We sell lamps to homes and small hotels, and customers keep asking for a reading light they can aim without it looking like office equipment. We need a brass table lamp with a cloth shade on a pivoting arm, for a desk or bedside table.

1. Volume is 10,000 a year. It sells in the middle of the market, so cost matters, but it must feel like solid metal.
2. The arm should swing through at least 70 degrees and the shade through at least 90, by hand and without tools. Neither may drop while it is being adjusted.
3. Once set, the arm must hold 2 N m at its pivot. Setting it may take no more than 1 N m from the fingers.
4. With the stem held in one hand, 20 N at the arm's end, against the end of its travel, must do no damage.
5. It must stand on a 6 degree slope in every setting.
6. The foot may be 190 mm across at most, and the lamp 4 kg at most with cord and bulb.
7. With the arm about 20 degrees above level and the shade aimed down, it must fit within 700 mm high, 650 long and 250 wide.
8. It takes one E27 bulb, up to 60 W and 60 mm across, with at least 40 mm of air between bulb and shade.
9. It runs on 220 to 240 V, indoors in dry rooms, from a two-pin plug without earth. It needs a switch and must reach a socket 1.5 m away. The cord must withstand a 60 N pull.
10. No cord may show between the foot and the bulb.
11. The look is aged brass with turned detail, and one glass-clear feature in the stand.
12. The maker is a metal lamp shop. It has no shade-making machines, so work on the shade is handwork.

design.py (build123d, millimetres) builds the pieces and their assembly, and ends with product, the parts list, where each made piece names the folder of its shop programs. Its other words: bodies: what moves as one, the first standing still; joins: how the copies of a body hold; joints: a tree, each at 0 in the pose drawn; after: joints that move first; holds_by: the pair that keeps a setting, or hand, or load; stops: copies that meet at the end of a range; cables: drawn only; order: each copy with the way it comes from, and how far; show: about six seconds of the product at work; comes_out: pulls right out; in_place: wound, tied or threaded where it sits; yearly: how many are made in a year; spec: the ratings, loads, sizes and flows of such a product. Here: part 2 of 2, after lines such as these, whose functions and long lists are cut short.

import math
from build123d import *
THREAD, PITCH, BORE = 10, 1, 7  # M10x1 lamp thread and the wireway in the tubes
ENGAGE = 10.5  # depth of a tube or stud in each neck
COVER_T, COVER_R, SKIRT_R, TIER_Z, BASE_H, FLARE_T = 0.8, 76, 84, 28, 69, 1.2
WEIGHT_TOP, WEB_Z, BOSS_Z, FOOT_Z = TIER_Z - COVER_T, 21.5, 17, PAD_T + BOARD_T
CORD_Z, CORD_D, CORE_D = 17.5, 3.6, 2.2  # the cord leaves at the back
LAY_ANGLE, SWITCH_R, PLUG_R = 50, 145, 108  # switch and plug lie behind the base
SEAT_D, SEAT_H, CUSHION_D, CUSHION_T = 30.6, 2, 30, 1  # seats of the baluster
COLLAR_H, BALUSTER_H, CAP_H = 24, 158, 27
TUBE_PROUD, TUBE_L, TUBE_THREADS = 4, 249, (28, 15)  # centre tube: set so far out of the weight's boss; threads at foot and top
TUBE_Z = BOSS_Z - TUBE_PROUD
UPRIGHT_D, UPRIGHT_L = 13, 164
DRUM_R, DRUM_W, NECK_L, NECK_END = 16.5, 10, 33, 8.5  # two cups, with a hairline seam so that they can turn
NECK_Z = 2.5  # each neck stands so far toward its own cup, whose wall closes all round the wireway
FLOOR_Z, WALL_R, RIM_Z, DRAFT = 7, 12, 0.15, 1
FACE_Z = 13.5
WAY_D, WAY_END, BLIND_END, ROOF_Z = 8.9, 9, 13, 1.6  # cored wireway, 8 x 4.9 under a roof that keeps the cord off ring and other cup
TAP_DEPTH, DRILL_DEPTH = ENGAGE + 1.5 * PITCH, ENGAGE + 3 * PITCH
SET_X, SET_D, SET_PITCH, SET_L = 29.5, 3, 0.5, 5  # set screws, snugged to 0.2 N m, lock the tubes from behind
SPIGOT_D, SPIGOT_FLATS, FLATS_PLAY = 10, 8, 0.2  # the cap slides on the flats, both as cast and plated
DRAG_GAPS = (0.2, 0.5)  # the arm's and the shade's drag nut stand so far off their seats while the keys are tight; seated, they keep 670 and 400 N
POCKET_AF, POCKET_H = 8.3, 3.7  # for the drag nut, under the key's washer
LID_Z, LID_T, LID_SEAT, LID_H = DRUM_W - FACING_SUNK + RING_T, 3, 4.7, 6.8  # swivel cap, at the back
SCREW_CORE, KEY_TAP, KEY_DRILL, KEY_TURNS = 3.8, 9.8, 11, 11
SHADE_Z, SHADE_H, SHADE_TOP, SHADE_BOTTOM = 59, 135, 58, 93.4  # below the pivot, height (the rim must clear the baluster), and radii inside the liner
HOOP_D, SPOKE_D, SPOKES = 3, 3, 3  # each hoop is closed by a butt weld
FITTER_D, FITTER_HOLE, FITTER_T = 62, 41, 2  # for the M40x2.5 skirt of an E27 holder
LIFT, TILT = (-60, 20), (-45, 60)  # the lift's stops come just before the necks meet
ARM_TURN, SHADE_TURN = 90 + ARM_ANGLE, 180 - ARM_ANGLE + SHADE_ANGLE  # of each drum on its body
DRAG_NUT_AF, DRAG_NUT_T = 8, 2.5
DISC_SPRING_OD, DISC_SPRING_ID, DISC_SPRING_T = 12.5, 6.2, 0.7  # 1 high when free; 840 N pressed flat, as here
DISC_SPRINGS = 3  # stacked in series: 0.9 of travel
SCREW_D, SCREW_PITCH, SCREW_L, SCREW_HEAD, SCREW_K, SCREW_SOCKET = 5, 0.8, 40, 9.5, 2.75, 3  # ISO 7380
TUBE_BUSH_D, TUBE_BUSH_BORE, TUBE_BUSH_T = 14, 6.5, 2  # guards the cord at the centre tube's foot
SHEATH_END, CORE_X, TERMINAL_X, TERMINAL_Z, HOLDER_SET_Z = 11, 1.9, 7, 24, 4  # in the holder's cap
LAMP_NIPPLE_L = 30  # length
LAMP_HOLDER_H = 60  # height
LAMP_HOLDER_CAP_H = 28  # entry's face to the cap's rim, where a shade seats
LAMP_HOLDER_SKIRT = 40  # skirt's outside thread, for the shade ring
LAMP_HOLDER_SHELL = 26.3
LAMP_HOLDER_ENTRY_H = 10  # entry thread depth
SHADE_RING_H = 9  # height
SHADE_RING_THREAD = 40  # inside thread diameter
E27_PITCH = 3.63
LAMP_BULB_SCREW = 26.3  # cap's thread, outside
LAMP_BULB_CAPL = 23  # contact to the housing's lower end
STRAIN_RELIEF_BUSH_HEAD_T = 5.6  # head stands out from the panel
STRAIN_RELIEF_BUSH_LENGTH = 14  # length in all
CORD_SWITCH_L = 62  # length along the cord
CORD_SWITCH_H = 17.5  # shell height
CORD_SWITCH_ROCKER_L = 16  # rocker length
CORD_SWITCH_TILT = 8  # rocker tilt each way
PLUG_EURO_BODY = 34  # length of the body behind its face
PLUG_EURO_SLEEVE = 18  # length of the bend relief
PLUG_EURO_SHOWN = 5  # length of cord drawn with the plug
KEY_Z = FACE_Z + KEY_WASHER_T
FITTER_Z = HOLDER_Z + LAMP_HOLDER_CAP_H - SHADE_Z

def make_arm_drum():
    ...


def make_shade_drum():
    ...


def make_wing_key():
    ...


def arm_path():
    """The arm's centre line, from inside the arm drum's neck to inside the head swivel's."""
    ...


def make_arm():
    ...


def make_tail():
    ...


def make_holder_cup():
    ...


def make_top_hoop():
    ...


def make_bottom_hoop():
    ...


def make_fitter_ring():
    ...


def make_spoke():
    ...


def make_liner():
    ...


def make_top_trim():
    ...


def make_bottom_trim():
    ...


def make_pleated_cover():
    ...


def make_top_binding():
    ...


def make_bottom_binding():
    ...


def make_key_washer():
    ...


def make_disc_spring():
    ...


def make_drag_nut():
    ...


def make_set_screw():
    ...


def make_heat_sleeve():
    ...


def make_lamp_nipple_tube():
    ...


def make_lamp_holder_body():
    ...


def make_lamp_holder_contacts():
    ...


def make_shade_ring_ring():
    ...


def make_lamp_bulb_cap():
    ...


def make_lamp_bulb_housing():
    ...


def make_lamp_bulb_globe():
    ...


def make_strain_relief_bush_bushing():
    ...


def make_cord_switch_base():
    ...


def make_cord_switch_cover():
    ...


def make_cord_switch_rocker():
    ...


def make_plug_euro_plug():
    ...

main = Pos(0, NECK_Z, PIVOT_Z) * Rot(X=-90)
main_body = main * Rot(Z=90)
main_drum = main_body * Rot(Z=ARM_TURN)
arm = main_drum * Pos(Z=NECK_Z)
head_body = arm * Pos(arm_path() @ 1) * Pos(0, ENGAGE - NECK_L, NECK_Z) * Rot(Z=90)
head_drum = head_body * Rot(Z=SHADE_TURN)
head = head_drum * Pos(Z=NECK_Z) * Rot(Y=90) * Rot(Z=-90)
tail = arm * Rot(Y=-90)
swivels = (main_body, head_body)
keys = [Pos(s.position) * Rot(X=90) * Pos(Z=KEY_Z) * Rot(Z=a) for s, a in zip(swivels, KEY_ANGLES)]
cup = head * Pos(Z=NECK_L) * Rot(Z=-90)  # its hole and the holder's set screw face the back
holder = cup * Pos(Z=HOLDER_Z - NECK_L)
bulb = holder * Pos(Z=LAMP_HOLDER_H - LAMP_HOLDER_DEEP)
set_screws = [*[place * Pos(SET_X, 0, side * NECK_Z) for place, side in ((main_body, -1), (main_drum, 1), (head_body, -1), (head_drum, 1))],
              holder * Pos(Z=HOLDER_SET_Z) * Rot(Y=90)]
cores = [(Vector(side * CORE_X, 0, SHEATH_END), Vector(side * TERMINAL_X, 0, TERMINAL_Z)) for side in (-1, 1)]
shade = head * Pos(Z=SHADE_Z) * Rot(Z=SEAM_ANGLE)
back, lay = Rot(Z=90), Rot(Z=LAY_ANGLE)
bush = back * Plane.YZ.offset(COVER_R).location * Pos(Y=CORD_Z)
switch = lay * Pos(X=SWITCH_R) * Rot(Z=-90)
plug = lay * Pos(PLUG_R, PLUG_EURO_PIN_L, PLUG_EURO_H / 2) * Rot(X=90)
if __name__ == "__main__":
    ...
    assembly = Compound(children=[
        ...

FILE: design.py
        *[place * Pos(Z=LID_Z + LID_SEAT + k * DISC_SPRING_T) * make_disc_spring() for place in swivels for k in range(DISC_SPRINGS)],  # Disc spring
        *[place * Pos(Z=POCKET_H - FACE_Z - gap - DRAG_NUT_T) * make_drag_nut() for place, gap in zip(swivels, DRAG_GAPS)],  # Drag nut
        *[place * Pos(Z=-KEY_Z) * make_key_washer() for place in swivels],  # Key washer

        *[place * Pos(Z=THREAD / 2 + SET_L) * make_set_screw() for place in set_screws],  # Set screw
        *[place * make_wing_key() for place in keys],  # Wing key
        main_drum * make_arm_drum(),  # Arm drum-1
        arm * make_arm(),  # Arm-1
        tail * Pos(Z=NECK_L) * make_tail(),  # Tail-1
        head_drum * make_shade_drum(),  # Shade drum-1
        head * Pos(Z=NECK_L - ENGAGE) * make_lamp_nipple_tube(),  # Nipple-1
        cup * make_holder_cup(),  # Holder cup-1
        holder * make_lamp_holder_body(),  # Lamp holder-1
        holder * make_lamp_holder_contacts(),  # Lamp holder contacts-1
        *[holder * Plane(start, z_dir=end - start).location * make_heat_sleeve() for start, end in cores],  # Heat sleeve
        bulb * make_lamp_bulb_cap(),  # Bulb cap-1
        bulb * make_lamp_bulb_housing(),  # Bulb housing-1
        bulb * make_lamp_bulb_globe(),  # Bulb globe-1
        shade * Pos(Z=FITTER_Z) * make_fitter_ring(),  # Fitter ring-1
        shade * Pos(Z=FITTER_Z + FITTER_T) * make_shade_ring_ring(),  # Shade ring-1
        *[shade * place * make_spoke() for place in PolarLocations(0, SPOKES)],  # Spoke
        shade * make_top_hoop(),  # Top hoop-1
        shade * make_bottom_hoop(),  # Bottom hoop-1
        shade * make_liner(),  # Liner-1
        shade * make_pleated_cover(),  # Pleated cover-1
        shade * make_top_binding(),  # Top binding-1
        shade * make_bottom_binding(),  # Bottom binding-1
        shade * make_top_trim(),  # Top trim-1
        shade * make_bottom_trim(),  # Bottom trim-1
        bush * make_strain_relief_bush_bushing(),  # Cord bush-1
        switch * make_cord_switch_base(),  # Switch base-1
        switch * make_cord_switch_cover(),  # Switch cover-1
        switch * make_cord_switch_rocker(),  # Switch rocker-1
        plug * make_plug_euro_plug(),  # Plug-1
    ])


def at(place, x=0, y=0, z=0):
    return list((place * Pos(x, y, z)).position)


def way(place, x=0, y=0, z=0):
    return list(Vector(at(place, x, y, z)) - place.position)


def run(body, place, point, direction):
    """A point of the cord."""
    return [body, at(place, *point), way(place, *direction)]


def through_swivel(fixed, body, moving, drum, turn):
    """In by the body's wireway, round the spigot on the side away from the stop, out by the drum's."""
    level, r = ROOF_Z + 0.6 + CORD_D / 2, (WALL_R + SPIGOT_D / 2) / 2
    return [run(fixed, body, (NECK_L - ENGAGE, 0, -NECK_Z), (-1, 0, 0)), run(fixed, body, (WALL_R, 0, -level), (-1, 0, 0)),
            run(fixed, body * Rot(Z=turn / 2), (r, 0, 0), (0, 1, 0.5)),
            run(moving, drum, (WALL_R, 0, level), (1, 0, 0)), run(moving, drum, (NECK_L - ENGAGE, 0, NECK_Z), (1, 0, 0))]


def thread(male, start, end, d=THREAD, pitch=PITCH):
    return {"male": male, "d": d, "pitch": pitch, "from": list(start), "to": list(end)}


def neck_threads(side, necks):
    z = side * NECK_Z
    return [*[thread(False, (s * NECK_L, 0, z), (s * (NECK_L - TAP_DEPTH), 0, z)) for s in (1, -1)[:necks]],
            thread(False, (SET_X, 0, z + THREAD / 2 + SET_L), (SET_X, 0, z + THREAD / 2), SET_D, SET_PITCH)]


def made(name, material, finish, **more):
    return {name: {"folder": name.lower().replace(" ", "_"), "material": material, "finish": finish, **more}}


def bought(name, unit, material, finish, grams, **more):
    return {name: {"bought": unit, "material": material, "finish": finish, "grams": grams, **more}}


def put(direction, travel, *copies):
    return [{"put": [copy], "from": direction, "travel": travel} for copy in copies]


def group(name, first, *steps):
    return {"group": name, "steps": [{"put": [first]}, *steps]}


UP, DOWN, FRONT, REAR = [0, 0, 1], [0, 0, -1], [0, -1, 0], [0, 1, 0]
MOUTH, CROWN = way(head, z=1), way(head, z=-1)
HOLDER = "E27 lamp holder with threaded skirt and M10x1 entry, 250 V, 4 A"
BULB = "LED light bulb, pear shape 60, E27 screw cap, 230 V, 8 W, 806 lm"
DRAWN_TUBE = "structural steel S355"
SWITCH = "in-line cord switch, 2 A 250 V, single-pole, flat cord"
EASED = [360 * gap / SCREW_PITCH for gap in DRAG_GAPS]  # turn of each key that lets its drag nut seat
CLOTH = "#f3eee6 fabric"
path = arm_path()
main_way = through_swivel("stand", main_body, "arm", main_drum, ARM_TURN)
head_way = through_swivel("arm", head_body, "head", head_drum, SHADE_TURN)
locked = [("Centre tube-1", "Weight-1"), ("Lamp nut-1", "Centre tube-1"), ("Centre tube-1", "Upper cap-1"), ("Upright-1", "Upper cap-1"),
          ("Upright-1", "Swivel body-1"), ("Tail-1", "Arm drum-1"), ("Arm-1", "Arm drum-1"), ("Arm-1", "Swivel body-2"),
          ("Nipple-1", "Shade drum-1"), ("Lamp nut-2", "Nipple-1"), ("Lamp holder-1", "Nipple-1"),
          ("Drag nut-1", "Pivot screw-1"), ("Drag nut-2", "Pivot screw-2")]
discs = [[f"Disc spring-{DISC_SPRINGS * joint + k + 1}" for k in range(DISC_SPRINGS)] for joint in (0, 1)]
bulb_parts = ["Bulb cap-1", "Bulb housing-1", "Bulb globe-1"]
spokes = [f"Spoke-{k + 1}" for k in range(SPOKES)]

product = {
    "name": "Table lamp with pivoting arm",
    "yearly": 10000,
    "pieces": {
        **made("Pad", "felt", "black felt"),
        **made("Pad board", "card", "grey card"),
        **made("Weight", "cast iron", "black paint", threads=[thread(False, (0, 0, WEIGHT_TOP), (0, 0, BOSS_Z))]),
        **made("Base cover", "steel DC01", "brass"),
        **made("Base neck", "steel DC01", "brass"),
        **made("Centre tube", "mild steel S235", "nickel", threads=[
            thread(True, (0, 0, 0), (0, 0, TUBE_THREADS[0])), thread(True, (0, 0, TUBE_L), (0, 0, TUBE_L - TUBE_THREADS[1]))]),
        **made("Lower collar", "brass C360", "brass"),
        **made("Cushion", "silicone", "clear"),
        **made("Baluster", "acrylic", "clear"),
        **made("Upper cap", "brass C360", "brass", threads=[thread(False, (0, 0, SEAT_H), (0, 0, CAP_H))]),
        **made("Upright", DRAWN_TUBE, "brass", threads=[
            thread(True, (0, 0, -ENGAGE), (0, 0, 0)), thread(True, (0, 0, UPRIGHT_L + ENGAGE), (0, 0, UPRIGHT_L))]),
        **made("Swivel body", "zinc", "brass", threads=neck_threads(-1, 1)),
        **made("Arm drum", "zinc", "brass", threads=neck_threads(1, 2)),
        **made("Shade drum", "zinc", "brass", threads=neck_threads(1, 1)),
        **made("Friction ring", "PET", "black plastic"),
        **made("Cap facing", "PET", "black plastic"),
        **made("Swivel cap", "zinc", "brass"),
        **made("Wing key", "zinc", "brass", threads=[thread(False, (0, 0, 0), (0, 0, KEY_TAP), SCREW_D, SCREW_PITCH)]),
        **made("Arm", DRAWN_TUBE, "brass", threads=[
            thread(True, path @ end, path @ end + path % end * ENGAGE * inward) for end, inward in ((0, 1), (1, -1))]),
        **made("Tail", "free-cutting steel 11SMnPb30", "brass", threads=[thread(True, (0, 0, -ENGAGE), (0, 0, 0))]),
        **made("Holder cup", "steel DC01", "brass"),
        **made("Fitter ring", "steel DC01", "white paint"),
        **made("Spoke", "mild steel S235", "white paint"),
        **made("Top hoop", "mild steel S235", "white paint"),
        **made("Bottom hoop", "mild steel S235", "white paint"),
        **made("Liner", "PC", "white plastic"),
        **made("Pleated cover", "fabric", CLOTH),
        **made("Top trim", "fabric", CLOTH),
        **made("Bottom trim", "fabric", CLOTH),

        "Washer": {"bought": "ISO7089 M10"},

        **bought("Key washer", "large or penny washer ISO7093 M5, 15 x 1, brass plated", "steel", "brass", 1.2),
        **bought("Disc spring", "conical disc spring 12.5 x 6.2 x 0.7 to DIN 2093, series A, pressed flat", "spring steel 51CrV4", "blackened steel", 0.5),
        **bought("Lock washer", "spring lock washer M10, DIN 127 B, 10.2 x 18.1 x 2.2", "zinc steel", "zinc steel", 2.6),
        "Lamp nut": {"bought": "ISO4035 M10x1"},  # with this fine pitch it is sold as ISO 8675
        "Pivot screw": {"bought": "ISO7380 M5x40", "finish": "brass"},
        "Drag nut": {"bought": "ISO4035 M5"},
        "Set screw": {"bought": "ISO4026 M3x5", "finish": "brass"},
        **bought("Tube bush", "screw-on cord bushing for lamp tube M10x1, bore 6.5", "pa6", "white plastic", 0.5,
                 threads=[thread(False, (0, 0, TUBE_PROUD), (0, 0, 0))]),
        **bought("Heat sleeve", "silicone glass-braid sleeving, bore 2.5, 4 kV, 200 C", "silicone", "white plastic", 0.1),
        **bought("Nipple", "threaded lamp tube M10x1 x 30, bore 7, zinc plated steel", "zinc steel", "zinc steel", 7,
                 threads=[thread(True, (0, 0, 0), (0, 0, LAMP_NIPPLE_L))]),
        **bought("Lamp holder", HOLDER, "pbt, glass-filled", "white plastic", 32, threads=[
            thread(False, (0, 0, 0), (0, 0, LAMP_HOLDER_ENTRY_H)),
            thread(False, (THREAD / 2 + 3, 0, HOLDER_SET_Z), (THREAD / 2, 0, HOLDER_SET_Z), SET_D, SET_PITCH),
            thread(True, (0, 0, LAMP_HOLDER_H), (0, 0, LAMP_HOLDER_CAP_H), LAMP_HOLDER_SKIRT, 2.5)]),
        **bought("Lamp holder contacts", HOLDER, "brass", "brass", 8.5,
                 threads=[thread(False, (0, 0, 52), (0, 0, 34), LAMP_HOLDER_SHELL, E27_PITCH)]),
        **bought("Shade ring", "shade ring E27, 57 x 9, M40x2.5", "pbt, glass-filled", "white plastic", 9,
                 threads=[thread(False, (0, 0, 0), (0, 0, SHADE_RING_H), SHADE_RING_THREAD, 2.5)]),
        **bought("Bulb cap", BULB, "brass, nickel-plated", "nickel", 6,
                 threads=[thread(True, (0, 0, 6), (0, 0, LAMP_BULB_CAPL), LAMP_BULB_SCREW, E27_PITCH)]),
        **bought("Bulb housing", BULB, "pbt over aluminium", "white plastic", 18.3),
        **bought("Bulb globe", BULB, "pc", "opal white", 11.7),
        **bought("Top binding", "cotton bias binding, 20 wide, 0.4 m", "fabric", CLOTH, 1),
        **bought("Bottom binding", "cotton bias binding, 20 wide, 0.65 m", "fabric", CLOTH, 2),
        **bought("Cord bush", "strain relief bushing, hole 10 x 9, flat cord 5.4 x 3.4", "pa6", "white plastic", 1),
        **bought("Switch base", SWITCH, "pc", "white plastic", 6.8),
        **bought("Switch cover", SWITCH, "pc", "white plastic", 4.2),
        **bought("Switch rocker", SWITCH, "pc", "white plastic", 1.4),
        **bought("Plug", "two-pin plug CEE 7/16, 2.5 A, moulded on 2.8 m of flat cord 2 x 0.75 mm2", "pvc", "white plastic", 118),
    },
    "bodies": {
        "stand": ["Weight-1"],
        "arm": ["Arm drum-1", "Arm-1", "Tail-1", "Swivel body-2", "Pivot screw-2", "Friction ring-2", "Cap facing-2",
                "Swivel cap-2", *discs[1], "Drag nut-2", "Key washer-2", "Set screw-2", "Set screw-3"],
        "head": ["Shade drum-1", "Nipple-1", "Holder cup-1", "Washer-2", "Lock washer-2", "Lamp nut-2", "Lamp holder-1",
                 "Lamp holder contacts-1", "Fitter ring-1", "Shade ring-1", *spokes, "Top hoop-1", "Bottom hoop-1", "Liner-1",
                 "Pleated cover-1", "Top binding-1", "Bottom binding-1", "Top trim-1", "Bottom trim-1", "Set screw-4",
                 "Set screw-5", "Heat sleeve-1", "Heat sleeve-2"],
        "bulb": bulb_parts,
        "arm key": ["Wing key-1"],
        "shade key": ["Wing key-2"],
        "rocker": ["Switch rocker-1"],
    },
    "joins": [
        *[[*pair, "glue"] for pair in locked],  # thread locker, of a grade that doesn't attack plastics
        *[["Pad board-1", other, "glue"] for other in ("Pad-1", "Weight-1")],
        ["Cord bush-1", "Base cover-1", "snap"],
        ["Bulb globe-1", "Bulb housing-1", "glue"],  # cemented by the bulb's maker
        *[[spoke, other, "weld"] for spoke in spokes for other in ("Fitter ring-1", "Top hoop-1")],  # resistance welds
        *[["Liner-1", other, "glue"] for other in ("Top hoop-1", "Bottom hoop-1", "Pleated cover-1")],
        *[[f"{rim} binding-1", other, "glue"] for rim in ("Top", "Bottom") for other in ("Pleated cover-1", f"{rim} hoop-1", f"{rim} trim-1")],
    ],
    "joints": [
        {"name": "arm key", "type": "screw", "on": "stand", "moves": "arm key", "at": at(keys[0]), "axis": FRONT,
         "pitch": SCREW_PITCH, "range": [0, KEY_TURNS * 360], "comes_out": True},
        {"name": "lift", "type": "hinge", "on": "stand", "moves": "arm", "at": at(main), "axis": REAR, "range": LIFT,
         "after": {"arm key": EASED[0], "tilt": TILT[1]},  # at the low end the shade must be swung out, clear of the stem
         # With the cap facing it holds 4 N m or more when the key is tight, and 3.3 N m with the key eased or off, against 1.2 of weight.
         "holds_by": ["Friction ring-1", "Arm drum-1"]},
        {"name": "shade key", "type": "screw", "on": "arm", "moves": "shade key", "at": at(keys[1]), "axis": FRONT,
         "pitch": SCREW_PITCH, "range": [0, KEY_TURNS * 360], "comes_out": True},
        {"name": "tilt", "type": "hinge", "on": "arm", "moves": "head", "at": at(head), "axis": REAR, "range": TILT,
         "after": {"shade key": EASED[1]}, "holds_by": ["Friction ring-2", "Shade drum-1"]},
        {"name": "bulb", "type": "screw", "on": "head", "moves": "bulb", "at": at(bulb), "axis": MOUTH, "pitch": E27_PITCH,
         "range": [0, 4.5 * 360], "comes_out": True},
        {"name": "switch", "type": "hinge", "on": "stand", "moves": "rocker", "axis": way(switch, y=1),
         "at": at(switch, z=CORD_SWITCH_H - 0.2 * CORD_SWITCH_ROCKER_L), "range": [0, 2 * CORD_SWITCH_TILT]},
    ],
    "stops": [
        *[{"joint": "lift", "at": end, "between": ["Arm drum-1", "Swivel body-1"]} for end in LIFT],
        *[{"joint": "tilt", "at": end, "between": ["Shade drum-1", "Swivel body-2"]} for end in TILT],
    ],
    "cables": [  # Class II, so no earth: the cord keeps its sheath right into the holder. Drawn short, round and without slack
        {"d": CORD_D, "finish": "white plastic", "through": [
            run("stand", plug, (0, 0, PLUG_EURO_BODY + PLUG_EURO_SLEEVE + PLUG_EURO_SHOWN), (0, 0, 1)),
            run("stand", lay, ((PLUG_R + SWITCH_R) / 2, -58, CORD_D), (1, 0, 0)),
            run("stand", switch, (CORD_SWITCH_L / 2, 0, CORD_SWITCH_H / 2), (-1, 0, 0))]},
        {"d": CORD_D, "finish": "white plastic", "through": [
            run("stand", switch, (-CORD_SWITCH_L / 2, 0, CORD_SWITCH_H / 2), (-1, 0, 0)),
            run("stand", lay, (115, 68, CORD_D), (-1, 0, 0)),
            run("stand", bush, (0, 0, STRAIN_RELIEF_BUSH_HEAD_T), (0, 0, -1)),
            run("stand", bush, (0, 0, -STRAIN_RELIEF_BUSH_LENGTH), (0, 0, -1)),
            run("stand", back, (2 * THREAD, 0, FOOT_Z + CORD_D), (-1, 0, 0)),
            run("stand", Location(), (0, 0, TUBE_Z - TUBE_BUSH_T), UP),
            run("stand", Location(), (0, 0, BASE_H), UP),
            *main_way,
            *[run("arm", arm, path @ (k / 12), path % (k / 12)) for k in range(1, 12)],
            *head_way,
            run("head", holder, (0, 0, SHEATH_END), (0, 0, 1))]},
        *[{"d": CORE_D, "finish": colour, "through": [  # live to the centre contact, neutral to the screw shell
            run("head", holder, point, (end - start).normalized()) for point in (start, end)]}
          for colour, (start, end) in zip(("brown plastic", "blue plastic"), cores)],
    ],
    "order": [
        group("lamp", "Centre tube-1",
              # The nut cannot pass the tube's plain middle: it is run on from the foot, and the base follows it.
              *put(DOWN, 40, "Lamp nut-1", "Lock washer-1", "Washer-1", "Base cover-1", "Weight-1", "Tube bush-1"),
              # The nut jams the tube in the weight, metal on metal; the upper cap then clamps neck, collar and baluster with 700 N.
              *put(UP, TUBE_L, "Base neck-1", "Lower collar-1", "Cushion-1", "Baluster-1", "Cushion-2", "Upper cap-1"),
              # The set screws fix the first swivel square to the cord's outlet, and both pivot axes parallel.
              *put(UP, 40, "Upright-1", "Swivel body-1"), *put(REAR, 20, "Set screw-1"),
              group("arm", "Arm-1", *put(way(arm, x=-1), 40, "Arm drum-1", "Tail-1"), *put(way(arm, y=-1), 40, "Swivel body-2"),
                    *put(REAR, 20, "Set screw-2", "Set screw-3")),
              # Disc springs, the keys' threads and their washers are greased; the friction rings stay dry.
              *put(REAR, 50, "Friction ring-1", "@arm", "Cap facing-1", "Swivel cap-1", *discs[0], "Pivot screw-1"),
              *put(FRONT, 40, "Drag nut-1", "Key washer-1", "Wing key-1"),
              *put(REAR, 50, "Friction ring-2", "Shade drum-1", "Cap facing-2", "Swivel cap-2", *discs[1], "Pivot screw-2"),
              *put(FRONT, 40, "Drag nut-2", "Key washer-2", "Wing key-2"),
              *put(MOUTH, 40, "Nipple-1", "Holder cup-1", "Washer-2", "Lock washer-2", "Lamp nut-2"),
              {"put": ["Heat sleeve-1", "Heat sleeve-2"], "in_place": "threaded"},
              # The holder's cap is screwed on unwired, so that the cord is not twisted. Its body is then wired, with both joints at
              # their upper stops, where the cord's way is longest, and clipped in. Cap and body are drawn as one
              {"put": ["Lamp holder-1", "Lamp holder contacts-1"], "from": MOUTH, "travel": 40},
              *put(REAR, 30, "Set screw-4", "Set screw-5"),
              *put(way(bush, z=1), 30, "Cord bush-1"), *put(DOWN, 30, "Pad board-1", "Pad-1")),
        {"put": ["@lamp"]},
        group("shade", "Fitter ring-1", *put(CROWN, 20, *spokes, "Top hoop-1"), *put(CROWN, SHADE_H + 20, "Liner-1"),
              *put(MOUTH, 20, "Bottom hoop-1"),
              *[{"put": strips, "in_place": "wound"} for strips in (  # open strips of cloth, each laid round the shade and lapped
                  ["Pleated cover-1"], ["Top binding-1", "Bottom binding-1"], ["Top trim-1", "Bottom trim-1"])]),
        *put(MOUTH, SHADE_H, "@shade", "Shade ring-1"),
        {"put": bulb_parts, "from": MOUTH, "travel": SHADE_H},
        {"put": ["Switch base-1", "Switch cover-1", "Switch rocker-1"], "from": UP, "travel": 30},
        *put(UP, 30, "Plug-1"),
    ],
    "show": [
        {"move": {"switch": 2 * CORD_SWITCH_TILT}, "seconds": 0.3},
        {"light": True, "seconds": 0.6},
        {"move": {"arm key": EASED[0], "shade key": EASED[1]}, "seconds": 0.6},
        {"move": {"lift": -35, "tilt": 35}, "seconds": 1.5},
        {"move": {"lift": 15, "tilt": -30}, "seconds": 1.7},
        {"move": {"lift": 0, "tilt": 0}, "seconds": 1},
        {"move": {"arm key": 0, "shade key": 0}, "seconds": 0.5},
    ],
    "spec": {"volts": 230, "watts": 60, "ip": 20, "size": [None, None, 640], "grams": 3000,
             "loads": [{"joint": "lift", "newton_metres": 2}]},
}
